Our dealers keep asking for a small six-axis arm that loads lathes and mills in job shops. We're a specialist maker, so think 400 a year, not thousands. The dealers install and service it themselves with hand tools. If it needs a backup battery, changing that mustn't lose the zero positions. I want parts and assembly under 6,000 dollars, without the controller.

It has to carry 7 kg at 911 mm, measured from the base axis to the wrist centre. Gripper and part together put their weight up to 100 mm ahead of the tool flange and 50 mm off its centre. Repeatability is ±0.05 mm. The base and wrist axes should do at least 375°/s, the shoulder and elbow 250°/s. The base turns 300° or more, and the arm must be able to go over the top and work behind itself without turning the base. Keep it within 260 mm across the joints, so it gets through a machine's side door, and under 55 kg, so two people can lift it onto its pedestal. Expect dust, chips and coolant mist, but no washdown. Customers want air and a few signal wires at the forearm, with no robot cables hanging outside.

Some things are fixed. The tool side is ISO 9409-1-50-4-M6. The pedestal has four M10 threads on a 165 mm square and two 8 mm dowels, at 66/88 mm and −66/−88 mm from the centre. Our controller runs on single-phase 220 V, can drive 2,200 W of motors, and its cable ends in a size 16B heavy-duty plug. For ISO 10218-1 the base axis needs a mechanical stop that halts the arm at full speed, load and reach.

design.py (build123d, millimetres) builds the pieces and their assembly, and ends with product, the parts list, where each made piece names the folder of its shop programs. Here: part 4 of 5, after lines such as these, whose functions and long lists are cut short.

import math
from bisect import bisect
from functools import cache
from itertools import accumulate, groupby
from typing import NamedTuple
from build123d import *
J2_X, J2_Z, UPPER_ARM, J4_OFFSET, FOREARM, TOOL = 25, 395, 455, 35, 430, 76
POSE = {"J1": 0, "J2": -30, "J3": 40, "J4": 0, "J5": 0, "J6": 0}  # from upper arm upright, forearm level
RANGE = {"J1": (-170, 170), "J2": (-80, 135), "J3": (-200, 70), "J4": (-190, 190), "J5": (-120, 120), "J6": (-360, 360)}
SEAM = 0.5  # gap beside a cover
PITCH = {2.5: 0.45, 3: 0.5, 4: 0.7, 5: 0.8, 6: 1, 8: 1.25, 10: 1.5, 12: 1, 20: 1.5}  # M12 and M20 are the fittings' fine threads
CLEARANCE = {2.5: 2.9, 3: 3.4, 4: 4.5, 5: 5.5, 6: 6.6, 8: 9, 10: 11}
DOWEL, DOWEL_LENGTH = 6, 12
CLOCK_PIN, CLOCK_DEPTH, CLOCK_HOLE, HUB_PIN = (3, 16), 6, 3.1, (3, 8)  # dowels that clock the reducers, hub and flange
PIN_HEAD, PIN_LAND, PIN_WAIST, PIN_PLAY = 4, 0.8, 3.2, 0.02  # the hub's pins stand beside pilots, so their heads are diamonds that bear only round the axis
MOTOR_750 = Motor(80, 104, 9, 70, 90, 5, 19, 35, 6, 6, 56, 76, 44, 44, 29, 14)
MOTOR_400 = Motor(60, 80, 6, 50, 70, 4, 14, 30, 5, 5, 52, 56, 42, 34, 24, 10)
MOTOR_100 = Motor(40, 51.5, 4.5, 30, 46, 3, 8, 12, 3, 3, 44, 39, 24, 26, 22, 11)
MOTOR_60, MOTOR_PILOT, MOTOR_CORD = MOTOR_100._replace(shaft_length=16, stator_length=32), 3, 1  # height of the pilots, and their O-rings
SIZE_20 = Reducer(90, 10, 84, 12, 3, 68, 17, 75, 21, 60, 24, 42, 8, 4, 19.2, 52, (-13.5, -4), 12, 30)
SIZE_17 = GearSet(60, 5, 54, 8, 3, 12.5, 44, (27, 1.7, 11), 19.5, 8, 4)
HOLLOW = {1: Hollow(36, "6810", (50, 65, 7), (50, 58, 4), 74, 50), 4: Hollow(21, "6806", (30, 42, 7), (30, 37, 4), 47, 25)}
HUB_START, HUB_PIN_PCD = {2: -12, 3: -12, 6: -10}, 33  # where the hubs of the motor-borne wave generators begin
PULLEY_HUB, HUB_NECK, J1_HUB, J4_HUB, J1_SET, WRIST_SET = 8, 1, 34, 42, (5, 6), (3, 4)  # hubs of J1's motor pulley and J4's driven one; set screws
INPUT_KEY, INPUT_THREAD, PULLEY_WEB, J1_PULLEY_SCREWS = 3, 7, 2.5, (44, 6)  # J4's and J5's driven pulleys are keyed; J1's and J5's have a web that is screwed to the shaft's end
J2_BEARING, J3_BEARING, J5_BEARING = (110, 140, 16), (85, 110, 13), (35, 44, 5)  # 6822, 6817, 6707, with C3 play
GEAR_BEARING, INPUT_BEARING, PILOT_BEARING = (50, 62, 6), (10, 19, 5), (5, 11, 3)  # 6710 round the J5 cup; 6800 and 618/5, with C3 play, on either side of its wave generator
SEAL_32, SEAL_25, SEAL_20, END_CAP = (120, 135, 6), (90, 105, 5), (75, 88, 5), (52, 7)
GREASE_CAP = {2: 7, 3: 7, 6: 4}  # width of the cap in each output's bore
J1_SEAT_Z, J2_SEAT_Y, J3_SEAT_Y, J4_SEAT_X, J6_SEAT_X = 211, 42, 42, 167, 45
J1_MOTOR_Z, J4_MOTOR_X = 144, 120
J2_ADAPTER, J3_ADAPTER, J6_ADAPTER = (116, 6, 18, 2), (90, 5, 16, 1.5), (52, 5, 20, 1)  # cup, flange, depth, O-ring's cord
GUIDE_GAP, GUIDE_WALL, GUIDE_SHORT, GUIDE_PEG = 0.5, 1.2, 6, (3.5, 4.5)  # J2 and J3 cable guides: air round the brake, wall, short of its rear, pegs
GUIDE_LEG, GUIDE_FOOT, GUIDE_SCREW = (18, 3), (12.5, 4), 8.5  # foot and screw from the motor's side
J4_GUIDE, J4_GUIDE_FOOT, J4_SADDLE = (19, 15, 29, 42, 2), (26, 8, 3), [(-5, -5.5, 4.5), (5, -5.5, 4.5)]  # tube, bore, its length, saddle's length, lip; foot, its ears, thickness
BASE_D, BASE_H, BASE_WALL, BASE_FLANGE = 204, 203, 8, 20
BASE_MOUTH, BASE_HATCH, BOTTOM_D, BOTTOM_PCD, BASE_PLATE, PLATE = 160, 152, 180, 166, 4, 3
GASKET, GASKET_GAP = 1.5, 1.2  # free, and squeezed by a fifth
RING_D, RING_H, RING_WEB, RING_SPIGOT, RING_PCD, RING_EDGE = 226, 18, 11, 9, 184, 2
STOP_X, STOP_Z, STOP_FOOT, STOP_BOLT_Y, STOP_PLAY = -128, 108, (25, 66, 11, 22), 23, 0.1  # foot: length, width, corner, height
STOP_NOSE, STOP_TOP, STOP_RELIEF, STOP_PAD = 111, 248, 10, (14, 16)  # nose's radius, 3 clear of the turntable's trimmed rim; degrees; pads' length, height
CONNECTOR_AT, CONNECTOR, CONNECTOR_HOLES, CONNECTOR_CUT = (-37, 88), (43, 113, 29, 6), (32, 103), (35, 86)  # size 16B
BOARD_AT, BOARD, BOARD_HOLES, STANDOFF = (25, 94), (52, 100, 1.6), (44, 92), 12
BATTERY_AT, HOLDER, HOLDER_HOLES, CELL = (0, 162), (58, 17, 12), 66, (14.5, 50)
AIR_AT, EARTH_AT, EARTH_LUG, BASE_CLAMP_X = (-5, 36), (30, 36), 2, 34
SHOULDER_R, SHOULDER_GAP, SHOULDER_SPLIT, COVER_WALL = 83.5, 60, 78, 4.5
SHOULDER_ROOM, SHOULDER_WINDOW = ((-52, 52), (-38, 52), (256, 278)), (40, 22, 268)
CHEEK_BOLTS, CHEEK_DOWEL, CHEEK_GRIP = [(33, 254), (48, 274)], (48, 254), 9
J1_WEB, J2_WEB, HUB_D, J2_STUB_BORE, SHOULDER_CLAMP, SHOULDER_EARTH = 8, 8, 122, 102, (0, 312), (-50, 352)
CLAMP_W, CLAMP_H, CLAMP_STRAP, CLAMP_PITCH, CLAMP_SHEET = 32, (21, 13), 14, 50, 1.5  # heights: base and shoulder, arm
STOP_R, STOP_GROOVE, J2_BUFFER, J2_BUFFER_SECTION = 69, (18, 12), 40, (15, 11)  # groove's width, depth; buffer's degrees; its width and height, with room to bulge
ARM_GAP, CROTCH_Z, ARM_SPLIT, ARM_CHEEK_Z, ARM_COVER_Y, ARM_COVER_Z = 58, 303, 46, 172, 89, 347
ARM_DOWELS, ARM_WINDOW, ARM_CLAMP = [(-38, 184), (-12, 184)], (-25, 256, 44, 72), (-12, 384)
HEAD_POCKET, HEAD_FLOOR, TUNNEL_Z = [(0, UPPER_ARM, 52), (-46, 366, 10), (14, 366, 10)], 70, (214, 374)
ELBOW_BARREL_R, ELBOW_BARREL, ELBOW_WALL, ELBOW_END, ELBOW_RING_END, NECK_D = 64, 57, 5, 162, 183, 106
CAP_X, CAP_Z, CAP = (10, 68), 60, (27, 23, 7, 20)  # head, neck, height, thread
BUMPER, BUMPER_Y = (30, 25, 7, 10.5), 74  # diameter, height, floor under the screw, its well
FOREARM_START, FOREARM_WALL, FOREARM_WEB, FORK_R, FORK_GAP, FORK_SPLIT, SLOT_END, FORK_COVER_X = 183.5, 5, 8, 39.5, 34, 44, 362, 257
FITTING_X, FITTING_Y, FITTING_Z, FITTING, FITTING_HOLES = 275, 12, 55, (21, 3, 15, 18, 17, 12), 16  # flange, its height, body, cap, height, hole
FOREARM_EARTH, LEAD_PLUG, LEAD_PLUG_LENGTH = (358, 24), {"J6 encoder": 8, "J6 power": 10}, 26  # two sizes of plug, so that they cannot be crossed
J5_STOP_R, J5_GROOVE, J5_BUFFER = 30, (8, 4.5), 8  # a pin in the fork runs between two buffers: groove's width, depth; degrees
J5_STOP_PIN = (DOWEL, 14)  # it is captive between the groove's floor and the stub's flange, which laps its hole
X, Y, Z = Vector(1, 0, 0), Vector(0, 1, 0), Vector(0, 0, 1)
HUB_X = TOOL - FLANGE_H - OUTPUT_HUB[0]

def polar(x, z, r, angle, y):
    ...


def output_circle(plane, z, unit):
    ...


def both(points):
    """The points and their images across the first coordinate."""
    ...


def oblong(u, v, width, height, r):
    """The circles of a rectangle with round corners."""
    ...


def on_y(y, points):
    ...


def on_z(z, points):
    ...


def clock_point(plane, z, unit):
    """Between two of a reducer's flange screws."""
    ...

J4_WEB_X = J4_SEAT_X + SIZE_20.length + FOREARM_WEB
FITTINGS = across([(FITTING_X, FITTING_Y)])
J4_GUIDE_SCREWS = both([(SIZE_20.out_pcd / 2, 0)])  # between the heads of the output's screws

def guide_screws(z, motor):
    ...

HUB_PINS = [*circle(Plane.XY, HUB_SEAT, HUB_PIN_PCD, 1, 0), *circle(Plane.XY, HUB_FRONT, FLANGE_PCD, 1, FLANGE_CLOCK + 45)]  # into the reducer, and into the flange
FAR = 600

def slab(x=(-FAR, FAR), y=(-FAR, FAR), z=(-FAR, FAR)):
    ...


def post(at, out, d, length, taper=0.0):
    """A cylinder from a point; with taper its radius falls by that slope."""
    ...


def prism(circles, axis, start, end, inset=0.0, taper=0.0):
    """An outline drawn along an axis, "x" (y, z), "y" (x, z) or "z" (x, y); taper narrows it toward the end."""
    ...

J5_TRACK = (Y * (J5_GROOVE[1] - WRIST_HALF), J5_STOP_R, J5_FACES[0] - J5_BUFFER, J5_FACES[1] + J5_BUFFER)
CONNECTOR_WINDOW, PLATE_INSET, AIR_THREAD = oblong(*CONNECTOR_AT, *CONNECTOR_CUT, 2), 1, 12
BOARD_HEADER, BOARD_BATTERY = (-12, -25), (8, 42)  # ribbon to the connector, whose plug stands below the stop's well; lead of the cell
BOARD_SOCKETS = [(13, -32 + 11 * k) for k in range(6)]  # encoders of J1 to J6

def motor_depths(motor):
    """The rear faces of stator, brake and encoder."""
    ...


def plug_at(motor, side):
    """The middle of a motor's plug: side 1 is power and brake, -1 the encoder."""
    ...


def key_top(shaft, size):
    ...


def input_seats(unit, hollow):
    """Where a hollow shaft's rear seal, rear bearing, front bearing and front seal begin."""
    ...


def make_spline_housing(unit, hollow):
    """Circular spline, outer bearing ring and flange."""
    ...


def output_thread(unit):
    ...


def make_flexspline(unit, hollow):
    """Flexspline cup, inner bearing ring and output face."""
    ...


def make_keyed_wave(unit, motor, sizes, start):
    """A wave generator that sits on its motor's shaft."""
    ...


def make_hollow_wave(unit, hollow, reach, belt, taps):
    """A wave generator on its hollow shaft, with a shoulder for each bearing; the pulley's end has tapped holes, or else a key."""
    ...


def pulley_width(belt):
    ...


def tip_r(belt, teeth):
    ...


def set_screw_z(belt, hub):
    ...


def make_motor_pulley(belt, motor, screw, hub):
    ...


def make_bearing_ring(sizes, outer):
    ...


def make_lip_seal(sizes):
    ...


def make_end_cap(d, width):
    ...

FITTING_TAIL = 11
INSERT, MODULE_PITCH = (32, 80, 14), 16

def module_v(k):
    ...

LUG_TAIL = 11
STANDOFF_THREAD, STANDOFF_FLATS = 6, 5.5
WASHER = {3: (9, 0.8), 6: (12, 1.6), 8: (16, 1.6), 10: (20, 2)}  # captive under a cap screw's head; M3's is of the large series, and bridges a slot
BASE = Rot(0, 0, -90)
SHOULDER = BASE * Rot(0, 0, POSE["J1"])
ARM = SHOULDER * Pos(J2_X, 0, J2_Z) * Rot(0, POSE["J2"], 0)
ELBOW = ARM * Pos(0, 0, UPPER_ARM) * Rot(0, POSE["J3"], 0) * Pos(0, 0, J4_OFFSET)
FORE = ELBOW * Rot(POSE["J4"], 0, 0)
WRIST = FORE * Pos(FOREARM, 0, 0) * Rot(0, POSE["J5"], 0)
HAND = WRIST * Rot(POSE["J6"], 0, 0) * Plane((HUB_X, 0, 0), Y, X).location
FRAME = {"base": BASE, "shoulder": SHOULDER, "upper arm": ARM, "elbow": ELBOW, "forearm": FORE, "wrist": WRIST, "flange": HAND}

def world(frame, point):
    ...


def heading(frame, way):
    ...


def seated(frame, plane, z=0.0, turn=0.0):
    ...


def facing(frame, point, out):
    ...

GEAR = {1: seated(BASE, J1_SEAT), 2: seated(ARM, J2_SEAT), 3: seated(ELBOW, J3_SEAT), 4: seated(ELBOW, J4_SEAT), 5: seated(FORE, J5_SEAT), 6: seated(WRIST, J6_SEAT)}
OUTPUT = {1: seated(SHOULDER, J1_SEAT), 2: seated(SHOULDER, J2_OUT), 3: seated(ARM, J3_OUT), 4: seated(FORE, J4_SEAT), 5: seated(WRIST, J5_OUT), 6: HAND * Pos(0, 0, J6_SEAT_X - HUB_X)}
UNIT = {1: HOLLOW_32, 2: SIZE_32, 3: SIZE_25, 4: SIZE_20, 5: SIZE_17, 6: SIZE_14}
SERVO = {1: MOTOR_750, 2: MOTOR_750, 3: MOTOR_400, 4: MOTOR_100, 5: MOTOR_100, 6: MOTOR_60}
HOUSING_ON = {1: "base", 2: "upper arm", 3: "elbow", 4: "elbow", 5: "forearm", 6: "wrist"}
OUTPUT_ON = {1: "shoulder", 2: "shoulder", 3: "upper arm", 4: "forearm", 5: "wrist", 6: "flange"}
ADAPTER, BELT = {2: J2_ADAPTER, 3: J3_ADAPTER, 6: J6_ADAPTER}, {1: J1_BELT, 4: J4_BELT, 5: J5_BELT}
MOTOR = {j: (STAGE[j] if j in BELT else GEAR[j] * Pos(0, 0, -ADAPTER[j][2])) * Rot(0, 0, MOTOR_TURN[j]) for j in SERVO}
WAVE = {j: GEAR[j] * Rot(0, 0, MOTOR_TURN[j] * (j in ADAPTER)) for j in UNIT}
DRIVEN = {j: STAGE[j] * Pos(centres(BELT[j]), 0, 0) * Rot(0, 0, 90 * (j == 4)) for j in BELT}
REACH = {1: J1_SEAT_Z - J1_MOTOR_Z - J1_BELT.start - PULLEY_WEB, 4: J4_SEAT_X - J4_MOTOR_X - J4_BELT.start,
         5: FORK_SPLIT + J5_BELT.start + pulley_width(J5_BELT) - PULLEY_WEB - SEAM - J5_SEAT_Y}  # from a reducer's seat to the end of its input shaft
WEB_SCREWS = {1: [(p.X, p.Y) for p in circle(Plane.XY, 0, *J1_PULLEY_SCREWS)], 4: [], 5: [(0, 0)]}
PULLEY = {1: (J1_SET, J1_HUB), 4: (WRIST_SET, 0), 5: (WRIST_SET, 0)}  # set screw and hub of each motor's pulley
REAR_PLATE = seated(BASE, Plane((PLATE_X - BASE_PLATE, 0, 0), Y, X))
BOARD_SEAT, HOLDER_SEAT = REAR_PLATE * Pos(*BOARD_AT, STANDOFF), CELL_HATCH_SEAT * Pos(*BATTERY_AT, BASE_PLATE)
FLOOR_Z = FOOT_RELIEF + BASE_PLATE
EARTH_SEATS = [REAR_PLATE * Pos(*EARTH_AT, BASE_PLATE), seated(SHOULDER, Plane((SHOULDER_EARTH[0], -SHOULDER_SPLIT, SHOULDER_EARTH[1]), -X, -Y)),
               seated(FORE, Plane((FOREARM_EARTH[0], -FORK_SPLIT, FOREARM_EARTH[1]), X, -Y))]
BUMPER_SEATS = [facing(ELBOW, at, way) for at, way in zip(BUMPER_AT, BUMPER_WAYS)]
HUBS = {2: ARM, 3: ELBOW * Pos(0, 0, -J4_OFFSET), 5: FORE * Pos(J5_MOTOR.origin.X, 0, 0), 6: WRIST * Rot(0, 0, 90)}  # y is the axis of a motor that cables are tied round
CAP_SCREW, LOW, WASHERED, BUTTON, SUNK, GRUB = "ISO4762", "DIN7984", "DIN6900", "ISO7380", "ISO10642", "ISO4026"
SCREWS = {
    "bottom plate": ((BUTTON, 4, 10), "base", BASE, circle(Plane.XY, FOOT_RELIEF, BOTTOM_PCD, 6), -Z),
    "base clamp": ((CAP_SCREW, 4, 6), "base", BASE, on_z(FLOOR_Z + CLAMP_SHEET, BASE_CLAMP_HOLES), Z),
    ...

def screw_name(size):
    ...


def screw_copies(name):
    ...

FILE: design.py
DOWELS = [facing(BASE, (RING_PCD / 2, 0, BASE_H - DOWEL_LENGTH / 2), Z),
          *(facing(SHOULDER, p, -Y) for p in on_y(DOWEL_LENGTH / 2 - SHOULDER_GAP, both([CHEEK_DOWEL]))),
          *(facing(ARM, p, -Y) for p in on_y(DOWEL_LENGTH / 2 - ARM_SPLIT, ARM_DOWELS))]
J5_STOP_SEAT = facing(FORE, (FOREARM - J5_STOP_R, J5_TRACK[0].Y - SEAM, 0), -Y)
CLOCKED = {1: ("Base ring", 0), 2: ("Upper arm", J2_ADAPTER[1]), 3: ("Elbow", J3_ADAPTER[1]), 4: ("Elbow", J4_SEAT_X - ELBOW_END), 6: ("Wrist", J6_ADAPTER[1])}  # piece, its face below the seat
CLOCK_PINS = [GEAR[j] * Pos(*clock_point(Plane.XY, -below - CLOCK_DEPTH, UNIT[j])) for j, (_, below) in CLOCKED.items()]
HUB_PIN_SEATS = [seated(HAND, Plane(p, (p.X, p.Y, 0), out)) for p, out in zip(HUB_PINS, (-Z, Z))]


def seal_at(j, sizes):
    return OUTPUT[j] * Pos(0, 0, UNIT[j].collar_end + 1 - sizes[2])


def o_ring_at(j):
    return GEAR[j] * Pos(0, 0, -0.385 * ADAPTER[j][3])


def motor_ring_at(j):
    return MOTOR[j] * Pos(0, 0, 0.385 * MOTOR_CORD)


def grease_cap(j):
    return OUTPUT[j] * Pos(0, 0, UNIT[j].length - SEAM) * make_end_cap(UNIT[j].out_bore, GREASE_CAP[j])


def motor_pulley(j):
    return MOTOR[j] * make_motor_pulley(BELT[j], SERVO[j], *PULLEY[j])


def spline_housing(j):
    return GEAR[j] * make_spline_housing(UNIT[j], HOLLOW.get(j))


def flexspline(j):
    return OUTPUT[j] * make_flexspline(UNIT[j], HOLLOW.get(j))


def wave_generator(j):
    if j in HOLLOW:
        return WAVE[j] * make_hollow_wave(UNIT[j], HOLLOW[j], REACH[j], BELT[j], WEB_SCREWS[j])
    return WAVE[j] * make_keyed_wave(UNIT[j], SERVO[j], ADAPTER[j], HUB_START[j])


def input_rings(j, outer):
    ring = make_bearing_ring(HOLLOW[j].bearing, outer)
    return [GEAR[j] * Pos(0, 0, z) * ring for z in input_seats(UNIT[j], HOLLOW[j])[1:3]]


def input_seals(j):
    """Both lips face the grease."""
    (rear, *_, front), seal = input_seats(UNIT[j], HOLLOW[j]), make_lip_seal(HOLLOW[j].seal)
    return [GEAR[j] * Pos(0, 0, rear + HOLLOW[j].seal[2]) * Rot(180, 0, 0) * seal, GEAR[j] * Pos(0, 0, front) * seal]


# ---- Harness. Each cable is a list of corners (body, point), rounded to three diameters or more.
# Robot cable: thin-walled ETFE cores (1 across at 0.25 mm2, 1.3 at 0.5, 1.55 at 0.75) in a greased PUR sheath. The air tube is PA12.
LINES = {"J2 power": 6.5, "J2 encoder": 4, "J3 power": 5.5, "J3 encoder": 4, "J4 power": 4.5, "J4 encoder": 4, "J5 power": 4.5, "J5 encoder": 4,
         "J6 power": 4.5, "J6 encoder": 4, "signal": 4, "air": 4, "forearm earth": 2.5, "earth": 2.5}
# Column and row of each line in the bundle through J1, and in the one that climbs the upper arm; its angle in the one through J4, round the earth lead
J1_SLOT = dict(zip(LINES, [(2, 1), (0, 0), (3, 1), (3, 0), (3, 2), (2, 2), (2, 0), (1, 2), (1, 1), (1, 0), (0, 2), (0, 1), (3.5, 1.5), (-0.5, 1.5)]))
ARM_SLOT = dict(zip(list(LINES)[2:], [(5, 1), (0, 0), (0, 1), (1, 0), (1, 1), (2, 0), (2, 1), (3, 0), (3, 1), (4, 0), (4, 1)]))
J4_SLOT = {"J5 power": 150, "J5 encoder": 210, "J6 power": 270, "J6 encoder": 90, "signal": 30, "air": 330}
J1_GRID, ARM_GRID, J4_RING = (6.5, 6), (5.1, 5.4), 4.7
LANE, GROMMET, GROMMET_SQUEEZE = 11, 10, 1.1  # the J1 bundle's middle above its clamp's feet; length; free height over fitted
TIE_Y, TIE_HEAD, TIE = {2: -63, 3: -56, 5: -22, 6: 20}, {2: 90, 3: 0, 5: 0, 6: 45}, (3.6, 1.1, 6)  # angle of the head; width, thickness, head
J6_CABLE_Y, LEAD_PLUG_Y = (-FORK_SPLIT - 8, -MOTOR_60.frame / 2 - 2.5), -7
# Between the J3 and J4 ties the forearm's seven lines lie in a loose coil under the J4 motor, and share J4's twist over 500 or more.
J4_COIL, J4_TIE_X = [(J4_MOTOR_X, 0, 0), (97, 0, 0), (94, 44, -27), (88, 0, -48), (85, -48, -23), (79, 0, 3), (74, 48, -24), (70, 0, -52), (52, -32, -32)], 234


def bed_r(j):
    """What a tie pulls its lines on to: the guides of J2 and J3, the small brakes of J5 and J6."""
    return SERVO[j].brake_d / 2 + (GUIDE_GAP + GUIDE_WALL) * (j in (2, 3))


def tied_d(j, line):
    return LEAD_PLUG[line] if (j, line[:2]) == (5, "J6") else LINES[line] + 0.2


def tied_r(j, line):
    return bed_r(j) + tied_d(j, line) / 2


def side_by_side(j, middle, *lines):
    """Angles of lines that touch each other on a guide."""
    widths = [math.degrees(tied_d(j, line) / tied_r(j, line)) for line in lines]
    return {line: middle + end - (width + sum(widths)) / 2 for line, width, end in zip(lines, widths, accumulate(widths))}


def sheaf(lines, first, last):
    """Corners (radius, angle, y) of lines that are spread evenly between two outer ones."""
    return {line: [[a + (b - a) * k / (len(lines) - 1) for a, b in zip(p, q)] for p, q in zip(first, last)] for k, line in enumerate(lines)}


# Angle at which each line is tied round the motor of each joint. At J2 and J3 the motor's own two lie at the edges, opposite its plugs.
TIED = {2: side_by_side(2, 275, "J2 encoder", "air", "signal", "J6 encoder", "J6 power", "J5 encoder", "J5 power", "J4 encoder", "J4 power", "forearm earth", "J3 encoder", "J3 power", "J2 power"),
        3: side_by_side(3, 158, "J3 encoder", "J4 power", "J4 encoder", "J5 power", "J5 encoder", "J6 power", "J6 encoder", "signal", "air", "forearm earth", "J3 power"),
        5: {"J6 encoder": 100, "J5 power": 168.5, "J5 encoder": 191.5, "J6 power": 260}, 6: {"J6 encoder": 168.5, "J6 power": 191.5}}
RETURN, RETURN_Y = {"J2 power": 378, "J2 encoder": 175, "J3 power": 277, "J3 encoder": 64}, {2: -40, 3: -33}  # these turn back, and pass under the tie again on the way to their plugs: angle, depth
# The free loops of J2 and J3. Within its range each guide swings past its clamp, so a line wraps now one way, now the other;
# it has 8 or more to spare at both ends, and between them it bows into the cover, clear of the plugs.
LOOP = {2: sheaf(list(TIED[2])[:8], [(72, 221, -98), (39, 184, -109)], [(65, 234, -85), (38, 210, -86)])
        | sheaf(list(TIED[2])[8:], [(63, 275, -94), (75, 305, -98), (69, 320, -87)], [(56, 268, -84), (78, 305, -87), (67, 322, -96)]),
        3: sheaf(list(TIED[3]), [(50, 216, -76), (47, 172, -87), (45, 131, -86)], [(47, 213, -80), (46, 201, -84), (41, 187, -90)])}


def under_tie(j):
    """Line and angle of every run that a tie holds down."""
    return [*TIED[j].items(), *((line, angle) for line, angle in RETURN.items() if line.startswith(f"J{j}"))]


def abreast(path, offset):
    """The corners of a line that keeps its place in a bundle; it starts at an offset from the bundle's path."""
    path = [Vector(p) for p in path]
    ways, out = [(b - a).normalized() for a, b in zip(path, path[1:])], [path[0] + offset]
    for corner, before, after in zip(path[1:], ways, ways[1:] + ways[-1:]):
        out.append(out[-1] + before * (corner - out[-1]).dot(before + after) / before.dot(before + after))
    return out


def on(body, *points, frame=None):
    return [(body, world(frame or FRAME[body], p)) for p in points]


def round_hub(j, *corners_):
    """Corners (radius, angle, y) about a motor, on the link that carries it."""
    return on(HOUSING_ON[j], *(polar(0, 0, *corner) for corner in corners_), frame=HUBS[j])


def j1_place(line):
    column, row = J1_SLOT[line]
    return J1_GRID[0] * (column - 1.5), J1_GRID[1] * (row - 1)


def arm_place(line):
    column, row = ARM_SLOT[line]
    return ARM_GRID[0] * (column - 2.5), ARM_GRID[1] * (row - 0.5)


def make_grommet(height, holes):
    """Split rubber block with a hole for each cable; it is drawn as tall as it is before the saddle squeezes it."""
    with BuildPart() as grommet:
        add(prism(oblong(0, height / 2, CLAMP_W + 0.6, height * GROMMET_SQUEEZE, 2), "y", -GROMMET / 2, GROMMET / 2))
        add([post((x, -GROMMET, z), Y, LINES[line] + 0.1, 2 * GROMMET) for line, (x, z) in holes.items()], mode=Mode.SUBTRACT)
    return grommet.part


def make_j1_grommet():
    return make_grommet(CLAMP_H[0], {line: (j1_place(line)[0], LANE - j1_place(line)[1]) for line in J1_SLOT})


def make_arm_grommet():
    return make_grommet(CLAMP_H[1], {line: (arm_place(line)[0], CLAMP_H[1] / 2 + arm_place(line)[1]) for line in ARM_SLOT})


def make_guide(j, seat_y):
    """A sleeve that keeps the harness off a hot brake, on two legs from the adapter; pegs hold bundle, return runs and tie in their place. Its axis is y."""
    motor, face, r, lines = SERVO[j], seat_y - ADAPTER[j][2], bed_r(j), list(TIED[j])
    (stator, brake, _), (width, thickness), (foot, height), (peg, proud) = motor_depths(motor), GUIDE_LEG, GUIDE_FOOT, GUIDE_PEG
    front, rear, side = face + stator - SEAM, face + brake + GUIDE_SHORT, motor.frame / 2 + SEAM
    leg = [(r - GUIDE_WALL - 3, front), (side, front), (side, face), (side - SEAM + foot, face), (side - SEAM + foot, face - height),
           (side + thickness, face - height), (side + thickness, front - thickness), (r - GUIDE_WALL - 3, front - thickness)]
    edges = [run[line] + way * math.degrees((tied_d(j, line) + peg + 1) / 2 / r) for run in (TIED[j], RETURN) for line, way in ((lines[0], -1), (lines[-1], 1))]
    with BuildPart() as guide:
        with BuildSketch(Plane.XY.rotated((0, 90 * (motor is MOTOR_400), 0))):
            Polygon(*leg, align=None)
            mirror(about=Plane.YZ)
        extrude(amount=width / 2, both=True)
        add(post(Y * front, -Y, 2 * r, front - rear))
        add([post(Y * (TIE_Y[j] + TIE[0] / 2 + way * (TIE[0] + peg + 1) / 2), polar(0, 0, 1, angle, 0), peg, r + proud) for angle in edges for way in (1, -1)])
        add(post(Y * front, -Y, 2 * (r - GUIDE_WALL), front - rear), mode=Mode.SUBTRACT)
        add([post(Plane(Y * face, X, Y).from_local_coords(p), -Y, CLEARANCE[3], height) for p in guide_screws(0, motor)], mode=Mode.SUBTRACT)
    return guide.part


def make_j2_guide():
    return make_guide(2, J2_SEAT_Y)


def make_j3_guide():
    return make_guide(3, J3_SEAT_Y)


def make_j4_guide():
    """It carries the J4 sleeve's bore on into the forearm, and ends in a saddle to which the lines are tied."""
    (outside, bore, tube, length, lip), (foot, ear, thickness) = J4_GUIDE, J4_GUIDE_FOOT
    end = J4_WEB_X + length
    with BuildPart() as guide:
        with BuildSketch(Plane.YZ.offset(J4_WEB_X)):
            Circle(foot / 2)
            SlotCenterToCenter(SIZE_20.out_pcd - 1, ear)
            with Locations(*J4_GUIDE_SCREWS):
                Circle(CLEARANCE[3] / 2, mode=Mode.SUBTRACT)
        extrude(amount=thickness)
        add([post(X * J4_WEB_X, X, outside, tube), prism(J4_SADDLE, "x", J4_WEB_X, end), prism([(y, z - lip, r) for y, z, r in J4_SADDLE], "x", end - lip, end, 0.5)])
        add(post(X * J4_WEB_X, X, bore, length), mode=Mode.SUBTRACT)
    return guide.part


def make_j4_tie():
    """Drawn tight over the three upper lines, which press the rest into the saddle."""
    (width, thickness, head), (_, z, r) = TIE, J4_SADDLE[0]
    upper = sorted((angle, line) for line, angle in J4_SLOT.items() if angle < 180)
    loop = [*J4_SADDLE, *((*polar(0, 0, J4_RING, angle, 0)[::2], LINES[line] / 2) for angle, line in upper)]
    with BuildPart() as tie:
        add(prism(loop, "x", J4_TIE_X, J4_TIE_X + width, -thickness))
        add(slab((J4_TIE_X - 1, J4_TIE_X + width + 1), (-head / 2, head / 2), (z - r + 1, z - r + 2 - head)))
        add(prism(loop, "x", J4_TIE_X - 2, J4_TIE_X + width + 2), mode=Mode.SUBTRACT)
    return tie.part


def make_tie(j):
    """Drawn tight round a guide or brake, whose axis is y, and what lies on it."""
    (width, thickness, head), r, y = TIE, bed_r(j), TIE_Y[j]
    circles = [(0, 0, r), *((*polar(0, 0, tied_r(j, line), angle, 0)[::2], tied_d(j, line) / 2) for line, angle in under_tie(j))]
    ways = [polar(0, 0, 1, TIE_HEAD[j] + turn, 0) for turn in range(0, 360, 3)]
    loop = [touched for touched, _ in groupby(max(circles, key=lambda c: c[0] * x + c[1] * z + c[2]) for x, _, z in ways)][:-1]
    with BuildPart() as tie:
        add(prism(loop, "y", y, y + width, -thickness))
        add(slab((r - 1, r + head - 2), (y - 1, y + width + 1), (-head / 2, head / 2)).rotate(Axis.Y, -TIE_HEAD[j]))
        add(prism(loop, "y", y - 2, y + width + 2), mode=Mode.SUBTRACT)
    return tie.part


LEAD_PLUGS = {line: facing(HUBS[5], polar(0, 0, tied_r(5, line), TIED[5][line], LEAD_PLUG_Y), -Y) for line in TIED[6]}


def into_plug(j, line, way, reach):
    """The last two corners of a cable that enters a motor's plug from the side "way"."""
    motor = SERVO[j]
    face = plug_at(motor, 1 if "power" in line else -1) + way * motor.plug * (0.375 if way.Y else 0.5)
    if way == Z:  # along the brake's side
        face += X * (motor.brake_d / 2 + 1.9 - face.X)
    return on(HOUSING_ON[j], face + way * reach, face, frame=MOTOR[j])


# Module and place across it where a line leaves the connector; the earth leads are on its frame, beyond the modules
TERMINAL = {"J1 power": (0, 7), "J2 power": (0, -7), "J3 power": (1, -10), "J4 power": (1, -3), "J5 power": (1, 3), "J6 power": (1, 10), "signal": (2, -7),
            "encoders": (3, 8), "earth": (3.75, -8), "forearm earth": (3.75, 0), "plate earth": (3.75, 8)}


def terminal(line):
    module, u = TERMINAL[line]
    return CONNECTOR_AT[0] + u, CONNECTOR_AT[1] + module_v(module)


def source(line):
    """Where a cable starts, on the rear plate."""
    if "encoder" in line:
        start = world(BOARD_SEAT, (*BOARD_SOCKETS[int(line[1]) - 1], BOARD[2] + 6))
    else:
        start = world(REAR_PLATE, (*AIR_AT, 12) if line == "air" else (*terminal(line), INSERT[2]))
    return world(BASE.inverse(), start)


def cross(j, line, body, x, z):
    """From a clamp through the free loop and along the guide; the motor's own lines turn back there to their plugs."""
    r, dive, d = tied_r(j, line), TIED[j][line], LINES[line]
    corners_ = on(body, *(polar(x, z, *corner) for corner in LOOP[j][line])) + round_hub(j, (r, dive, LOOP[j][line][-1][2]))
    if not line.startswith(f"J{j}"):
        return corners_
    bottom, back = RETURN_Y[j], RETURN[line]
    level = world(HUBS[j].inverse() * MOTOR[j], plug_at(SERVO[j], 1)).Y - 4.5
    corners_ += round_hub(j, (r, dive, bottom), (r + 3.5, (dive + back) / 2, bottom), (r, back, bottom), (r, back, level))
    return corners_ + into_plug(j, line, Y if "power" in line else -Y, d + 1.5)


def route(line):
    start = source(line)
    side = math.copysign(1, start.Y)
    corners_ = on("base", start, start + X * 9)
    if line.startswith("J1"):
        # Both have a loop of slack, for drawing the rear plate out.
        if "encoder" in line:
            return corners_ + on("base", (-112, 36, 74), (-112, -16, 74), (-140, -16, 64), (-140, 20, 54), (-114, 20, 44), (-114, -24, 38)) + into_plug(1, line, -Y, 22)
        return corners_ + on("base", (-105, -48, 48), (-60, -54, 40), (-5, -77, 37)) + into_plug(1, line, Y, 48)
    (x, y), level = j1_place(line), min(max(start.Z, 44), 114 if side < 0 else FAR)
    low, rise, lane = FLOOR_Z + LANE - y, SHOULDER_WINDOW[2] - 0.5 + y, -SHOULDER_SPLIT - LANE + y
    # It runs round the front of the base to the clamp, with slack to draw the rear plate out, and twists freely from there to the shoulder.
    corners_ += on("base", (STOP_X - 6, side * 50, level), (10, side * 56, level), (68 + y, x, 78), (68 + y, x, low), (-y, x, low), (-y, x, 70), (x, y, 120), (x, y, J1_MOTOR_Z + 10))
    corners_ += on("shoulder", (x, y, rise), (x, lane, rise), (x, lane, SHOULDER_CLAMP[1] + GROMMET / 2), (x, lane, SHOULDER_CLAMP[1] + 18 + 22 * (line == "earth")))
    if line == "earth":
        return corners_ + on("shoulder", (-24, 0, 3), (-LUG_TAIL, 0, EARTH_LUG), frame=EARTH_SEATS[1])
    corners_ += cross(2, line, "shoulder", J2_X, J2_Z)
    if line.startswith("J2"):
        return corners_
    # Inside the barrel half of the lines pass behind the motor and half before it.
    k, dive, (x, y) = list(TIED[2]).index(line), TIED[2][line], arm_place(line)
    (way, lane), held = (-1, 5 * k - 36) if k < 6 else (1, 24 - 5 * k), -HEAD_FLOOR - CLAMP_H[1] / 2 - y
    corners_ += round_hub(2, (tied_r(2, line), dive, -37), (61, dive + way * 32, -36), (70, 270 + way * 85, lane), (70, 270 + way * 130, lane))
    corners_ += on("upper arm", (x - 8, -14 - y, 105), (ARM_WINDOW[0] + x, -15 - y, 200), (ARM_WINDOW[0] + x, -60 - y, 290), (ARM_WINDOW[0] + x + 6, held, 345),
                   *((ARM_CLAMP[0] + x, held, ARM_CLAMP[1] + z) for z in (-18, -GROMMET / 2, GROMMET / 2, 13)))
    corners_ += cross(3, line, "upper arm", 0, UPPER_ARM)
    if line.startswith("J3"):
        return corners_
    k, dive = list(TIED[3]).index(line), TIED[3][line]
    r, lane = 42 + 5 * ((k - 1) // 2 % 3), -35.5 + 4.6 * (k % 2)
    corners_ += round_hub(3, (tied_r(3, line), dive, lane), (r, dive - 38, lane), (r + 2, (dive + 5) / 2, lane), (r + 2, 42, lane))
    if line.startswith("J4"):
        return corners_ + into_plug(4, line, X, 24)
    y, _, z = polar(0, 0, J4_RING * (line in J4_SLOT), J4_SLOT.get(line, 0), 0)
    corners_ += on("elbow", *abreast(J4_COIL, Vector(0, y, z))[::-1]) + on("forearm", (J4_TIE_X, y, z), (J4_WEB_X + J4_GUIDE[3] + 6, y, z))
    if line.startswith("J5"):
        return corners_ + into_plug(5, line, Z, 20)
    if line.startswith("J6"):
        return corners_ + on("forearm", (270, 8, math.copysign(25, z))) + on("forearm", Z * -16, Z * 0, frame=LEAD_PLUGS[line])
    if line == "forearm earth":
        return corners_ + on("forearm", (266, -14, 14), (274, -47, 17), (312, -47, 17.5)) + on("forearm", (-26, 0, 2.5), (-LUG_TAIL, 0, EARTH_LUG), frame=EARTH_SEATS[2])
    fitting = FITTINGS[line == "signal"]
    return corners_ + on("forearm", (*fitting, FITTING_Z - FITTING_TAIL - 18), (*fitting, FITTING_Z - FITTING_TAIL))


def wrist_lead(line):
    """J6's two leads are plugged and tied to its motor on the bench, drawn out through the stub's sleeve, and coupled under the right cover.
    From that plug to the J6 tie they lie free, and share J5's twist over 190."""
    (outer, inner), high = J6_CABLE_Y, 1 if "encoder" in line else -1
    corners_ = on("forearm", Z * LEAD_PLUG_LENGTH, Z * (LEAD_PLUG_Y - outer), frame=LEAD_PLUGS[line])
    corners_ += on("forearm", (325, outer, 24 * high), (352, outer, 5 * high), (385, outer, 14 * high), (FOREARM + 5, outer, 3 * high))
    return corners_ + on("wrist", (5, inner, 3 * high)) + into_plug(6, line, Z, 14)


def rounded(corners_, d):
    """Points and directions along a cable whose corners are arcs."""
    points = [p for _, p in corners_]
    ways = [(b - a).normalized() for a, b in zip(points, points[1:])]
    needs = [0, *(math.tan(math.radians(a.get_angle(b)) / 2) for a, b in zip(ways, ways[1:])), 0]
    rooms = [(b - a).length / max(p + q, 1e-6) for a, b, p, q in zip(points, points[1:], needs, needs[1:])]
    through = [[*corners_[0], ways[0]]]
    for k in range(1, len(points) - 1):
        r = min(rooms[k - 1], rooms[k], 3.2 * d if needs[k] > 0.6 else 45)
        (body, corner), before, after = corners_[k], ways[k - 1], ways[k]
        arc = [(corner - before * r * needs[k], before), (corner + after * r * needs[k], after)]
        if needs[k] > 0.45:
            arc.insert(1, (corner + (after - before).normalized() * r * (math.hypot(1, needs[k]) - 1), (before + after).normalized()))
        through += [[body, p, way] for n, (p, way) in enumerate(arc) if (p - (arc[n - 1][0] if n else through[-1][1])).length > 2]
    if (points[-1] - through[-1][1]).length < 2:
        through.pop()
    return [[body, *([round(c, 3) for c in v] for v in (p, way))] for body, p, way in through + [[*corners_[-1], ways[-1]]]]


def lead(*points):
    """A short lead inside the rear plate."""
    return on("base", *points, frame=REAR_PLATE)


def cables():
    colour = {"power": "#e07818 rubber", "encoder": "#2a8a4a rubber", "signal": "dark grey rubber", "air": "#2a70d0 plastic", "earth": "#9ab82a rubber"}
    top, (bu, bv), encoders, earth = STANDOFF + BOARD[2], BOARD_AT, terminal("encoders"), terminal("plate earth")
    header, battery = (bu + BOARD_HEADER[0], bv + BOARD_HEADER[1]), (bu + BOARD_BATTERY[0], bv + BOARD_BATTERY[1])
    lug, holder = (EARTH_AT[0] - 8, EARTH_AT[1]), (BATTERY_AT[0] + HOLDER[0] / 2 - 2, BATTERY_AT[1])
    leads = [(3, "grey rubber", lead((*encoders, INSERT[2]), (*encoders, 24), (-10, 76, 31), (*header, 33), (*header, top + 9))),
             (2, "red rubber", lead((*holder, HOLDER[2] - GASKET_GAP), (*holder, 20), (50, 160, 24), (52, 136, 26), (*battery, 26), (*battery, top + 6))),  # long enough to draw the hatch out
             (3, colour["earth"], lead((*earth, INSERT[2]), (*earth, 22), (-4, 44, 22), (*lug, 22), (*lug, BASE_PLATE + EARTH_LUG)))]
    lines = [(d, colour[line.split()[-1]], route(line)) for line, d in {"J1 power": LINES["J2 power"], "J1 encoder": LINES["J2 encoder"], **LINES}.items()]
    lines += [(LINES[line], colour[line.split()[-1]], wrist_lead(line)) for line in LEAD_PLUGS]
    return [{"d": d, "finish": finish, "through": rounded(corners_, d)} for d, finish, corners_ in lines + leads]

# ---- The product's lists
WHITE, BLACK, BUFFER_COLOUR = "#f4f4f2 paint", "#1c1d20 paint", "#d08a20 plastic"
# Castings are treated to T6 before they are machined, and covers, cheeks and rings are bedded on liquid sealant; neither is listed
CASTING, ALLOY, SHEET_ALLOY, PLATE_STEEL = "aluminium A356", "aluminium 6061-T6", "aluminium 5052-H32", "mild steel S235"
MADE = {
    "Base": (CASTING, BLACK), "Bottom plate": (PLATE_STEEL, BLACK), "Connector plate": (PLATE_STEEL, BLACK), "Gasket": ("rubber NBR", "black rubber"),
    "Cell hatch": (PLATE_STEEL, BLACK), "Cell gasket": ("rubber NBR", "black rubber"),
    "Base ring": (ALLOY, WHITE), "Stop post": ("structural steel S355", "blackened steel"), "J1 motor plate": (ALLOY, "aluminium"), "Encoder board": ("FR4", "green plastic"),
    "Shoulder": (CASTING, WHITE), "Shoulder cheek": (CASTING, WHITE), "Right shoulder cover": (CASTING, WHITE), "Left shoulder cover": (CASTING, WHITE),
    "Hatch plate": (SHEET_ALLOY, WHITE), "Shoulder clamp": ("steel DC01", "zinc steel"), "J1 sleeve": ("acetal (POM)", "white plastic"),
    "Upper arm": (CASTING, WHITE), "Arm cheek": (CASTING, WHITE), "Right arm cover": (CASTING, WHITE), "Left arm cover": (CASTING, WHITE),
    "Arm clamp": ("steel DC01", "zinc steel"), "J2 adapter": (ALLOY, "aluminium"), "J2 guide": ("PA12", "white plastic"), "J3 guide": ("PA12", "white plastic"),
    "Elbow": (CASTING, WHITE), "Elbow cover": (CASTING, WHITE), "Elbow ring": (ALLOY, WHITE), "J3 adapter": (ALLOY, "aluminium"),
    "J4 bracket": (ALLOY, "aluminium"), "J4 sleeve": ("acetal (POM)", "white plastic"), "J5 sleeve": ("acetal (POM)", "white plastic"),
    "Forearm": (CASTING, WHITE), "Forearm cover": (CASTING, WHITE), "J5 motor plate": (PLATE_STEEL, "zinc steel"), "Wrist stub": ("steel C45", "blackened steel"),
    "Wrist": (CASTING, WHITE), "Wrist lid": (SHEET_ALLOY, WHITE), "J6 adapter": (ALLOY, WHITE),
    "Output hub": ("steel C45", "blackened steel"), "Tool flange": ("steel C45", "blackened steel"),
    "J2 dog": ("steel C45", "blackened steel"), "J5 gear plate": ("steel C45", "blackened steel"), "J5 nut plate": ("steel C45", "blackened steel"), "J5 gear stub": ("steel C45", "blackened steel"),
    "J2 liner": ("acetal (POM)", "white plastic"), "J3 liner": ("acetal (POM)", "white plastic"), "J4 guide": ("PA12", "white plastic"), "Stop plug": ("foam", "black rubber"),
}
MOTOR_PARTS = {"Stator": "black paint", "Rotor": "steel", "Brake": "dark grey paint", "Encoder": "#8a1c1c plastic"}
MOTOR_KINDS = {"750 W": (MOTOR_750, 2.39, (1500, 650, 680, 120)), "400 W": (MOTOR_400, 1.27, (780, 330, 380, 70)),
               "100 W": (MOTOR_100, 0.32, (300, 100, 170, 40)), "60 W": (MOTOR_60, 0.19, (215, 75, 170, 40))}  # N m; grams
MOTOR_COPY = {1: "750 W-1", 2: "750 W-2", 3: "400 W-1", 4: "100 W-1", 5: "100 W-2", 6: "60 W-1"}
GEAR_PARTS = ("circular spline", "flexspline", "wave generator")
GEAR_KINDS = {1: ("32, hollow shaft", 50, (2150, 850, 720)), 2: ("32", 100, (2050, 800, 550)), 3: ("25", 80, (1050, 400, 250)),
              4: ("20, hollow shaft", 50, (680, 300, 230)), 5: ("17", 100, (48, 22, 58)), 6: ("14", 50, (330, 90, 35))}  # size, ratio, grams
BEARINGS = {"J2": ("6822-2RS C3", J2_BEARING, 500), "J3": ("6817-2RS C3", J3_BEARING, 270), "J5": ("6707-2RS C3", J5_BEARING, 15),
            "J5 gear": ("6710-2RS", GEAR_BEARING, 34), "J5 input": ("6800-2RS C3", INPUT_BEARING, 5.5), "J5 pilot": ("618/5 C3, open", PILOT_BEARING, 1.2)}  # grams
INPUT_PARTS = {"input bearing outer ring": {1: 34, 4: 17}, "input bearing inner ring": {1: 18, 4: 9}, "input seal": {1: 6, 4: 3}}  # two of each come in a hollow unit; grams


def thread(d, start, end, male=False):
    return {"male": male, "d": d, "pitch": PITCH[d], "from": start, "to": end}


def bought(name, material, finish, grams, *threads):
    return {"bought": name, "material": material, "finish": finish, "grams": grams, **({"threads": list(threads)} if threads else {})}


def pieces():
    out = {name: {"folder": name.lower().replace(" ", "_"), "material": material, "finish": finish} for name, (material, finish) in MADE.items()}
    for watts, (motor, torque, grams) in MOTOR_KINDS.items():
        name = f"AC servo motor {watts} 220 V, {torque} N m, {motor.frame} frame, with 24 V brake and 23-bit multi-turn encoder"
        end = thread(motor.end_screw, Z * motor.shaft_length, Z * (motor.shaft_length - 2.8 * motor.end_screw))
        out |= {f"{part} {watts}": bought(name, "steel", finish, g, *[end] * (part == "Rotor")) for (part, finish), g in zip(MOTOR_PARTS.items(), grams)}
    for j, (size, ratio, grams) in GEAR_KINDS.items():
        name, unit = f"strain wave reducer size {size}, {ratio}:1, with crossed roller bearing and oil seal", UNIT[j]
        taps = {"wave generator": [thread(3, p, p + Z * INPUT_THREAD) for p in on_z(-REACH[j], WEB_SCREWS[j])] if j in BELT else []}
        if unit is SIZE_17:
            name = f"strain wave gear set size {size}, flat cup, {ratio}:1, {unit.d} x {unit.length}, wave generator on a {INPUT_BEARING[0]} mm shaft"
        else:
            taps["flexspline"] = [thread(unit.out_screw, p, p - Z * output_thread(unit)) for p in output_circle(Plane.XY, unit.length, unit)]
        if j in HOLLOW:
            name += f", input on two {HOLLOW[j].number} between two lip seals"
            out |= {f"J{j} {part}": bought(name, *(("rubber NBR", "black rubber") if "seal" in part else ("steel", "steel")), g[j]) for part, g in INPUT_PARTS.items()}
        out |= {f"J{j} {part}": bought(name, "steel", WHITE if (j, part) == (6, "circular spline") else "steel", g, *taps.get(part, ())) for part, g in zip(GEAR_PARTS, grams)}
    for j, belt in BELT.items():
        (screw, hub), motor, shaft = PULLEY[j], SERVO[j], UNIT[j].hub if j in HOLLOW else INPUT_BEARING[0]
        for role, teeth, bore, size, own in (("motor", belt.driver, motor.shaft, motor.key, hub), ("driven", belt.driven, shaft, INPUT_KEY, J4_HUB * (j == 4))):
            z, r = Z * set_screw_z(belt, own), tip_r(belt, teeth)
            grams = round(0.0027 * math.pi / 4 * ((4 * r**2 - bore**2) * pulley_width(belt) + max(own**2 - bore**2, 0) * PULLEY_HUB))
            taps = [thread(screw[0], z + X * (own / 2 or r), z + X * key_top(bore, size))] * (role == "motor" or own > 0)
            fixing = "a drilled web" if (j, role) == (1, "driven") else "keyway" + " and hub" * (own > 0) + " and boss" * ((j, role) == (5, "driven"))
            out[f"J{j} {role} pulley"] = bought(f"timing pulley HTD {belt.pitch}M, {teeth} teeth, one rim, bore {bore} with {fixing}", "aluminium", "aluminium", grams, *taps)
        out[f"J{j} belt"] = bought(f"timing belt HTD {belt.length}-{belt.pitch}M-{belt.width}", "rubber", "black rubber", round(belt.length * belt.width * belt.pitch / 1250))
    for place, (number, sizes, grams) in BEARINGS.items():
        name = f"ball bearing {number}, " + " x ".join(map(str, sizes))
        out |= {ring: bought(name, "steel", "steel", round(share * grams, 1)) for ring, share in zip(bearing(place), (0.65, 0.35))}
    for sizes, grams in ((SEAL_32, 35), (SEAL_25, 20), (SEAL_20, 15)):
        out[f"Lip seal {sizes[0]}"] = bought("rotary shaft lip seal NBR " + " x ".join(map(str, sizes)), "rubber NBR", "black rubber", grams)
    for j, (*_, cord) in ADAPTER.items():
        out |= {f"J{j} O-ring": {"bought": f"ORING {UNIT[j].pilot}x{cord}"}, f"J{j} motor O-ring": {"bought": f"ORING {SERVO[j].pilot}x{MOTOR_CORD}"},
                f"J{j} grease cap": bought(f"sealing end cap NBR {UNIT[j].out_bore} x {GREASE_CAP[j]}", "rubber NBR", "black rubber", round(UNIT[j].out_bore**2 / 170))}
    connector = ("heavy-duty connector 16B, bulkhead housing with two locking levers, earthed frame and four pin modules: "
                 "8 x 16 A 400 V, 12 x 10 A 250 V, 18 x 10 A 160 V, 25 x 4 A 50 V screened")
    out |= {
        "Connector": bought(connector, "aluminium", "#77797c paint", 260), "Connector lever": bought(connector, "steel", "zinc steel", 25),
        "Air union": bought("push-in bulkhead union M12x1 for 4 mm tube", "brass", "chrome", 14, thread(AIR_THREAD, Z * 0, Z * -12, True)),
        "Earth lug": bought("ring terminal M4 for earth wire, with toothed washer", "copper", "zinc steel", 1),
        "Cell holder": bought("AA cell holder with leads", "PP", "black plastic", 8), "Backup cell": bought("lithium thionyl chloride primary cell ER14505, 3.6 V", "steel", "#7a3fa0 plastic", 19),
        "Stop buffer": bought("polyurethane wedge pad, 90 Shore A, {} x {}".format(*STOP_PAD), "TPU", BUFFER_COLOUR, 1.4),
        "J2 buffer": bought("polyurethane buffer, 70 Shore D, {} x {}".format(*J2_BUFFER_SECTION), "TPU", BUFFER_COLOUR, 11),
        "J5 buffer": bought("polyurethane buffer, 90 Shore A, for an 8 mm groove", "TPU", BUFFER_COLOUR, 0.3),
        "J3 bumper": bought(f"polyurethane screw-on bumper {BUMPER[0]} x {BUMPER[1]}, 55 Shore D", "TPU", "white plastic", 19),
        "J6 lead plug": bought("keyed inline power plug and socket, 10 across, 6 poles with leading earth, 250 V 5 A", "PA6", "black plastic", 5),
        "J6 encoder plug": bought("keyed inline signal plug and socket, 8 across, 8 poles and screen, 30 V 1 A", "PA6", "#2a8a4a plastic", 4),
        "J5 shim ring": bought("shim ring 35 x 38, from a set of 0.3 to 0.7 in steps of 0.02", "steel", "steel", 0.7),
        "J5 key": bought("parallel key DIN 6885 B 3 x 3, cut to 5", "steel", "steel", 0.4),
        "Blanking plug": bought("blanking plug M20x1.5", "PA6", "white plastic", 4, thread(CAP[3], Z * 0, Z * -5, True)),
        "Signal socket": bought("circular panel socket, 8 poles, 24 V 2 A, square flange, with cap", "PA6", "black plastic", 14),
        "Air coupling": bought("panel air coupling for 4 mm tube, square flange, with cap", "PA6", "black plastic", 14),
        "End cap": bought("sealing end cap NBR 52 x 7", "rubber NBR", "black rubber", 16),
        **{name: {"bought": f"ISO2338 {d}x{length}"} for name, (d, length) in (("Dowel", (DOWEL, DOWEL_LENGTH)), ("Clocking pin", CLOCK_PIN), ("J5 stop pin", J5_STOP_PIN))},
        "Hub pin": bought("stepped diamond locating pin, hardened, shank {} p6, {} long, head {} e8".format(*HUB_PIN, PIN_HEAD), "steel", "steel", 0.5),
        "Standoff": bought(f"hexagon spacer, male and female M3, {STANDOFF - BASE_PLATE} long", "steel", "zinc steel", 1.4,
                           thread(3, Z * STANDOFF, Z * (STANDOFF - STANDOFF_THREAD)), thread(3, Z * BASE_PLATE, Z * 0, True)),
        "J4 shim": bought("slotted shim for M4, from a set of 0.5 to 2.5 in steps of 0.05", "brass", "brass", 1.3),
        "J1 grommet": bought(f"split cable grommet NBR for {len(J1_SLOT)} cables", "rubber NBR", "black rubber", 5),
        "Arm grommet": bought(f"split cable grommet NBR for {len(ARM_SLOT)} cables", "rubber NBR", "black rubber", 3),
    }
    out |= {f"J{j} tie": bought("cable tie 3.6 mm, heat-stabilised PA66", "PA6", "black plastic", 1) for j in (*TIED, 4)}
    for (standard, d, length), *_ in SCREWS.values():
        name, finish = screw_name((standard, d, length)), "blackened steel" if standard == GRUB or d == 2.5 else "zinc steel"
        out[name] = {"bought": f"{standard} M{d}x{length}", "finish": finish}
        if standard == WASHERED:
            shank = thread(d, Z * 0, Z * (WASHER[d][1] - length), True)
            out[name] = bought(f"socket head screw M{d} x {length} with captive washer{' of the large series' * (d == 3)}, DIN 6900", "steel", finish, round(0.006 * d * d * (length + 3 * d), 1), shank)
        if standard == LOW:
            out[name] = bought(f"low head socket screw M{d} x {length}, DIN 7984", "steel", finish, round(0.006 * d * d * (length + d), 1), thread(d, Z * 0, Z * -length, True))
    return out


def copies(*names):
    return [name if name.rpartition("-")[2].isdigit() else f"{name}-1" for name in names]


def motor_parts(j):
    return [f"{part} {MOTOR_COPY[j]}" for part in MOTOR_PARTS]


def gear_parts(j):
    return [f"J{j} {part}-1" for part in GEAR_PARTS]


def input_parts(j):
    return [f"J{j} {part}-{k}" for part in INPUT_PARTS for k in (1, 2)]


def clocking_pin(j):
    return f"Clocking pin-{list(CLOCKED).index(j) + 1}"


def bodies():
    out = {
        "base": copies("Base", "J1 belt"),
        "shoulder": copies("Shoulder", "Shoulder cheek", "Right shoulder cover", "Left shoulder cover", "Hatch plate", "Shoulder clamp-2", "J1 grommet-2", "Earth lug-2", "J1 sleeve",
                           "Lip seal 120-1", "Lip seal 120-2", "J2 bearing inner ring", "Dowel-2", "Dowel-3", "J2 buffer-1", "J2 buffer-2", "J2 liner"),
        "upper arm": copies("Upper arm", "Arm cheek", "Right arm cover", "Left arm cover", "Arm clamp", "Arm grommet", "J2 tie", "J2 guide", "J2 bearing outer ring",
                            "Lip seal 90", "J3 bearing inner ring", "Dowel-4", "Dowel-5", "J2 dog", "J3 liner"),
        "elbow": copies("Elbow", "Elbow cover", "Blanking plug-1", "Blanking plug-2", "Elbow ring", "J3 bearing outer ring", "J4 bracket", "J4 belt",
                        "J4 shim-1", "J4 shim-2", "J3 tie", "J3 guide", "J3 bumper-1", "J3 bumper-2"),
        "forearm": copies("Forearm", "Forearm cover-1", "Forearm cover-2", "J4 sleeve", "Lip seal 75", "Signal socket", "Air coupling", "End cap", "J5 motor plate", "J5 belt",
                          "Wrist stub", "J5 sleeve", "J5 bearing inner ring", "J5 tie", "J6 lead plug", "J6 encoder plug", "Earth lug-3", "J5 stop pin", "J4 guide", "J4 tie",
                          "J5 gear plate", "J5 gear stub", "J5 gear bearing inner ring", "J5 input bearing outer ring", "J5 shim ring"),
        "wrist": copies("Wrist", "Wrist lid", "J5 bearing outer ring", "J5 gear bearing outer ring", "J5 nut plate", "J5 pilot bearing outer ring", "J5 buffer-1", "J5 buffer-2", "J6 tie"),
        "flange": copies("Output hub", "Tool flange", "Hub pin-1", "Hub pin-2"),
    }
    for j in CLOCKED:
        out[HOUSING_ON[j]].append(clocking_pin(j))
    for j in ADAPTER:
        out[HOUSING_ON[j]] += copies(f"J{j} adapter", f"J{j} O-ring", f"J{j} motor O-ring")
        out[OUTPUT_ON[j]].append(f"J{j} grease cap-1")
    for j in UNIT:
        (stator, rotor, brake, encoder), (housing, output, wave) = motor_parts(j), gear_parts(j)
        out[HOUSING_ON[j]] += [stator, brake, encoder, housing]
        out[OUTPUT_ON[j]].append(output)
        out[f"J{j} rotor"] = [rotor, f"J{j} motor pulley-1" if j in BELT else wave]
        if j in BELT:
            out[f"J{j} input"] = [wave, f"J{j} driven pulley-1"]
    for j in HOLLOW:
        for copy in input_parts(j):
            out[f"J{j} input" if "inner" in copy else HOUSING_ON[j] if copy.endswith("-1") else OUTPUT_ON[j]].append(copy)
    out["J5 input"] += copies("J5 input bearing inner ring", "J5 pilot bearing inner ring", "J5 key")
    for name, (_, body, *_) in SCREWS.items():
        out[body] += screw_copies(name)
    return out


# Seals, caps and dowels (m6 in H7) are sold oversize and drawn at their bore's size; the bearings' outer rings also take retaining compound
JOINS = [*([copy, link, "press"] for copy, link in (
    ("Dowel-1", "Base-1"), ("Dowel-2", "Shoulder-1"), ("Dowel-3", "Shoulder-1"), ("Dowel-4", "Upper arm-1"), ("Dowel-5", "Upper arm-1"), ("J5 stop pin-1", "Forearm-1"),
    ("Hub pin-1", "Output hub-1"), ("Hub pin-2", "Output hub-1"),
    *((clocking_pin(j), f"{piece}-1") for j, (piece, _) in CLOCKED.items()), *((f"J{j} grease cap-1", gear_parts(j)[1]) for j in GREASE_CAP),
    ("Lip seal 120-1", "Shoulder-1"), ("Lip seal 120-2", "Shoulder-1"), ("Lip seal 90-1", "Upper arm-1"), ("Lip seal 75-1", "Forearm-1"),
    ("End cap-1", "Forearm-1"), ("J4 sleeve-1", "Forearm-1"), ("J5 sleeve-1", "Wrist stub-1"),
    ("J5 gear bearing outer ring-1", "Wrist-1"), ("J5 input bearing outer ring-1", "J5 gear plate-1"), ("J5 pilot bearing outer ring-1", "J5 nut plate-1"),
    ("J2 bearing outer ring-1", "Upper arm-1"), ("J3 bearing outer ring-1", "Elbow-1"), ("J5 bearing outer ring-1", "Wrist-1"))),
    *([f"{buffer}-{k}", f"{seat}-1", "glue"] for buffer, seat in (("Stop buffer", "Stop post"), ("J2 buffer", "Shoulder cheek"), ("J5 buffer", "Wrist")) for k in (1, 2)),
    ["Stop plug-1", "Base-1", "glue"], ["Stop plug-2", "Base-1", "glue"],
    *([f"J{j} tie-1", f"J{j} guide-1" if j in LOOP else motor_parts(j)[2], "tie"] for j in TIED),
    ["J4 tie-1", "J4 guide-1", "tie"], ["J5 tie-1", "J6 lead plug-1", "tie"], ["J5 tie-1", "J6 encoder plug-1", "tie"],
    ["Backup cell-1", "Cell holder-1", "snap"]]
AXES = {1: (BASE, Z * J1_SEAT_Z, Z), 2: (ARM, Z * 0, Y), 3: (ARM, Z * UPPER_ARM, Y), 4: (ELBOW, X * ELBOW_RING_END, X), 5: (WRIST, X * 0, Y), 6: (WRIST, X * HUB_X, X)}


def hinge(name, on_body, moves, frame, at=(0, 0, 0), axis=Z):
    return {"name": name, "type": "hinge", "on": on_body, "moves": moves, "at": world(frame, at), "axis": heading(frame, axis)}


def joints():
    """Each axis has its whole range; the controller keeps the wrist off the base and the floor where J2 and J3 fold together."""
    links, out = list(FRAME), []
    for j, (frame, at, axis) in AXES.items():
        out.append({**hinge(f"J{j}", links[j - 1], links[j], frame, at, axis), "range": [end - POSE[f"J{j}"] for end in RANGE[f"J{j}"]]})
        out.append(hinge(f"J{j} rotor", HOUSING_ON[j], f"J{j} rotor", MOTOR[j]))
        if j in BELT:
            out.append(hinge(f"J{j} input", HOUSING_ON[j], f"J{j} input", DRIVEN[j]))
    return out


def couples():
    """A flexspline turns against its wave generator; at J2 and J3 it is the circular spline that moves."""
    out = []
    for j, (_, ratio, _) in GEAR_KINDS.items():
        _, output, wave = gear_parts(j)
        out.append({"follows": f"J{j} input" if j in BELT else f"J{j} rotor", "drive": f"J{j}", "ratio": ratio if j in (2, 3) else -ratio, "between": [wave, output], "unit": True})
        if j in BELT:
            out.append({"follows": f"J{j} rotor", "drive": f"J{j} input", "between": [f"J{j} motor pulley-1", f"J{j} driven pulley-1"], "belt": f"J{j} belt-1"})
    return out


# Rated and peak torque: the lesser of the reducer's and of motor x ratio x 0.75.
# Speed: within 6000 rpm of the motor (6500 for the 40 frame), and 4800, 5600 and 7300 rpm at the input of sizes 32, 25 and 17.
RATINGS = {1: (99, 281, 420), 2: (178, 400, 288), 3: (76, 178, 420), 4: (16, 44, 550), 5: (16, 37, 420), 6: (7, 21, 780)}


def drives():
    return [{"joint": f"J{j}", "by": motor_parts(j)[:2], "rated": rated, "peak": peak, "speed": speed, "brake": True} for j, (rated, peak, speed) in RATINGS.items()]


def put(names, frame=None, way=None, travel=60):
    names = [names] if isinstance(names, str) else names
    step = {"put": [n if n.startswith("@") else copies(n)[0] for n in names]}
    return {**step, "from": heading(frame, way), "travel": travel} if frame else step


def drive_in(name, travel=None):
    size, _, frame, _, out = SCREWS[name]
    return put(screw_copies(name), frame, out, travel or size[2] + 40)


def group(name, *steps):
    return {"group": name, "steps": list(steps)}


def motor_group(j, mount):
    """A motor on its plate with its pulley, or on its adapter with its reducer."""
    screwed = [put(motor_parts(j), MOTOR[j], -Z), drive_in(f"J{j} motor", 150)]
    if j in BELT:
        return group(f"J{j} drive", put(mount), *screwed, put(f"J{j} motor pulley", MOTOR[j], Z), drive_in(f"J{j} key"), *[belt_on(j)] * (j == 1))
    guide = [put(f"J{j} guide", MOTOR[j], -Z, 160), drive_in(f"J{j} guide", 150)] if j in LOOP else [tie_on(j)]
    return group(f"J{j} drive", put(mount), put(f"J{j} motor O-ring", MOTOR[j], -Z), *screwed, put(f"J{j} O-ring", MOTOR[j], Z), put(gear_parts(j), MOTOR[j], Z),
                 drive_in(f"J{j} end"), put(f"J{j} grease cap", MOTOR[j], Z), *guide)


def gear_group(j):
    return group(f"J{j} reducer", put(gear_parts(j) + input_parts(j)), put(f"J{j} driven pulley", GEAR[j], -Z), drive_in(f"J{j} hub"))


def j5_gear_group():
    """The gear set comes as three loose parts, and is stacked on its plate."""
    (spline, cup, wave), frame = gear_parts(5), GEAR[5]
    return group("J5 gear", put("J5 gear plate"), put(bearing("J5 input"), frame, Z), put(wave, frame, Z),
                 group("nut plate", put("J5 nut plate"), put(bearing("J5 pilot"), frame, -Z)), put("@nut plate", frame, Z),
                 put(cup, frame, Z), put(spline, frame, Z), put("J5 gear stub", frame, Z), drive_in("J5 flange"), put("J5 key", frame, X))


def pin_in(j):
    return put(clocking_pin(j), GEAR[j], Z)


def tie_on(j):
    return {"put": [f"J{j} tie-1"], "in_place": "tied"}


def bearing(place):
    return [f"{place} bearing outer ring", f"{place} bearing inner ring"]


def belt_on(j):
    """It slides on to the motor's pulley from its open side. The driven pulley enters the loop afterwards, while the motor's mount is still loose."""
    return put(f"J{j} belt", MOTOR[j], Z, 30)


def bumper_on(k):
    return put(f"J3 bumper-{k}", BUMPER_SEATS[k - 1], Z), drive_in(f"J3 bumper-{k}")


def saddle(name, seat, copy, grommet):
    return put(grommet, seat, Z, 30), put(copy, seat, Z, 40), drive_in(name)


def cover(name, frame, way, copy=None):
    return put(copy or name, frame, way), drive_in(name.lower())
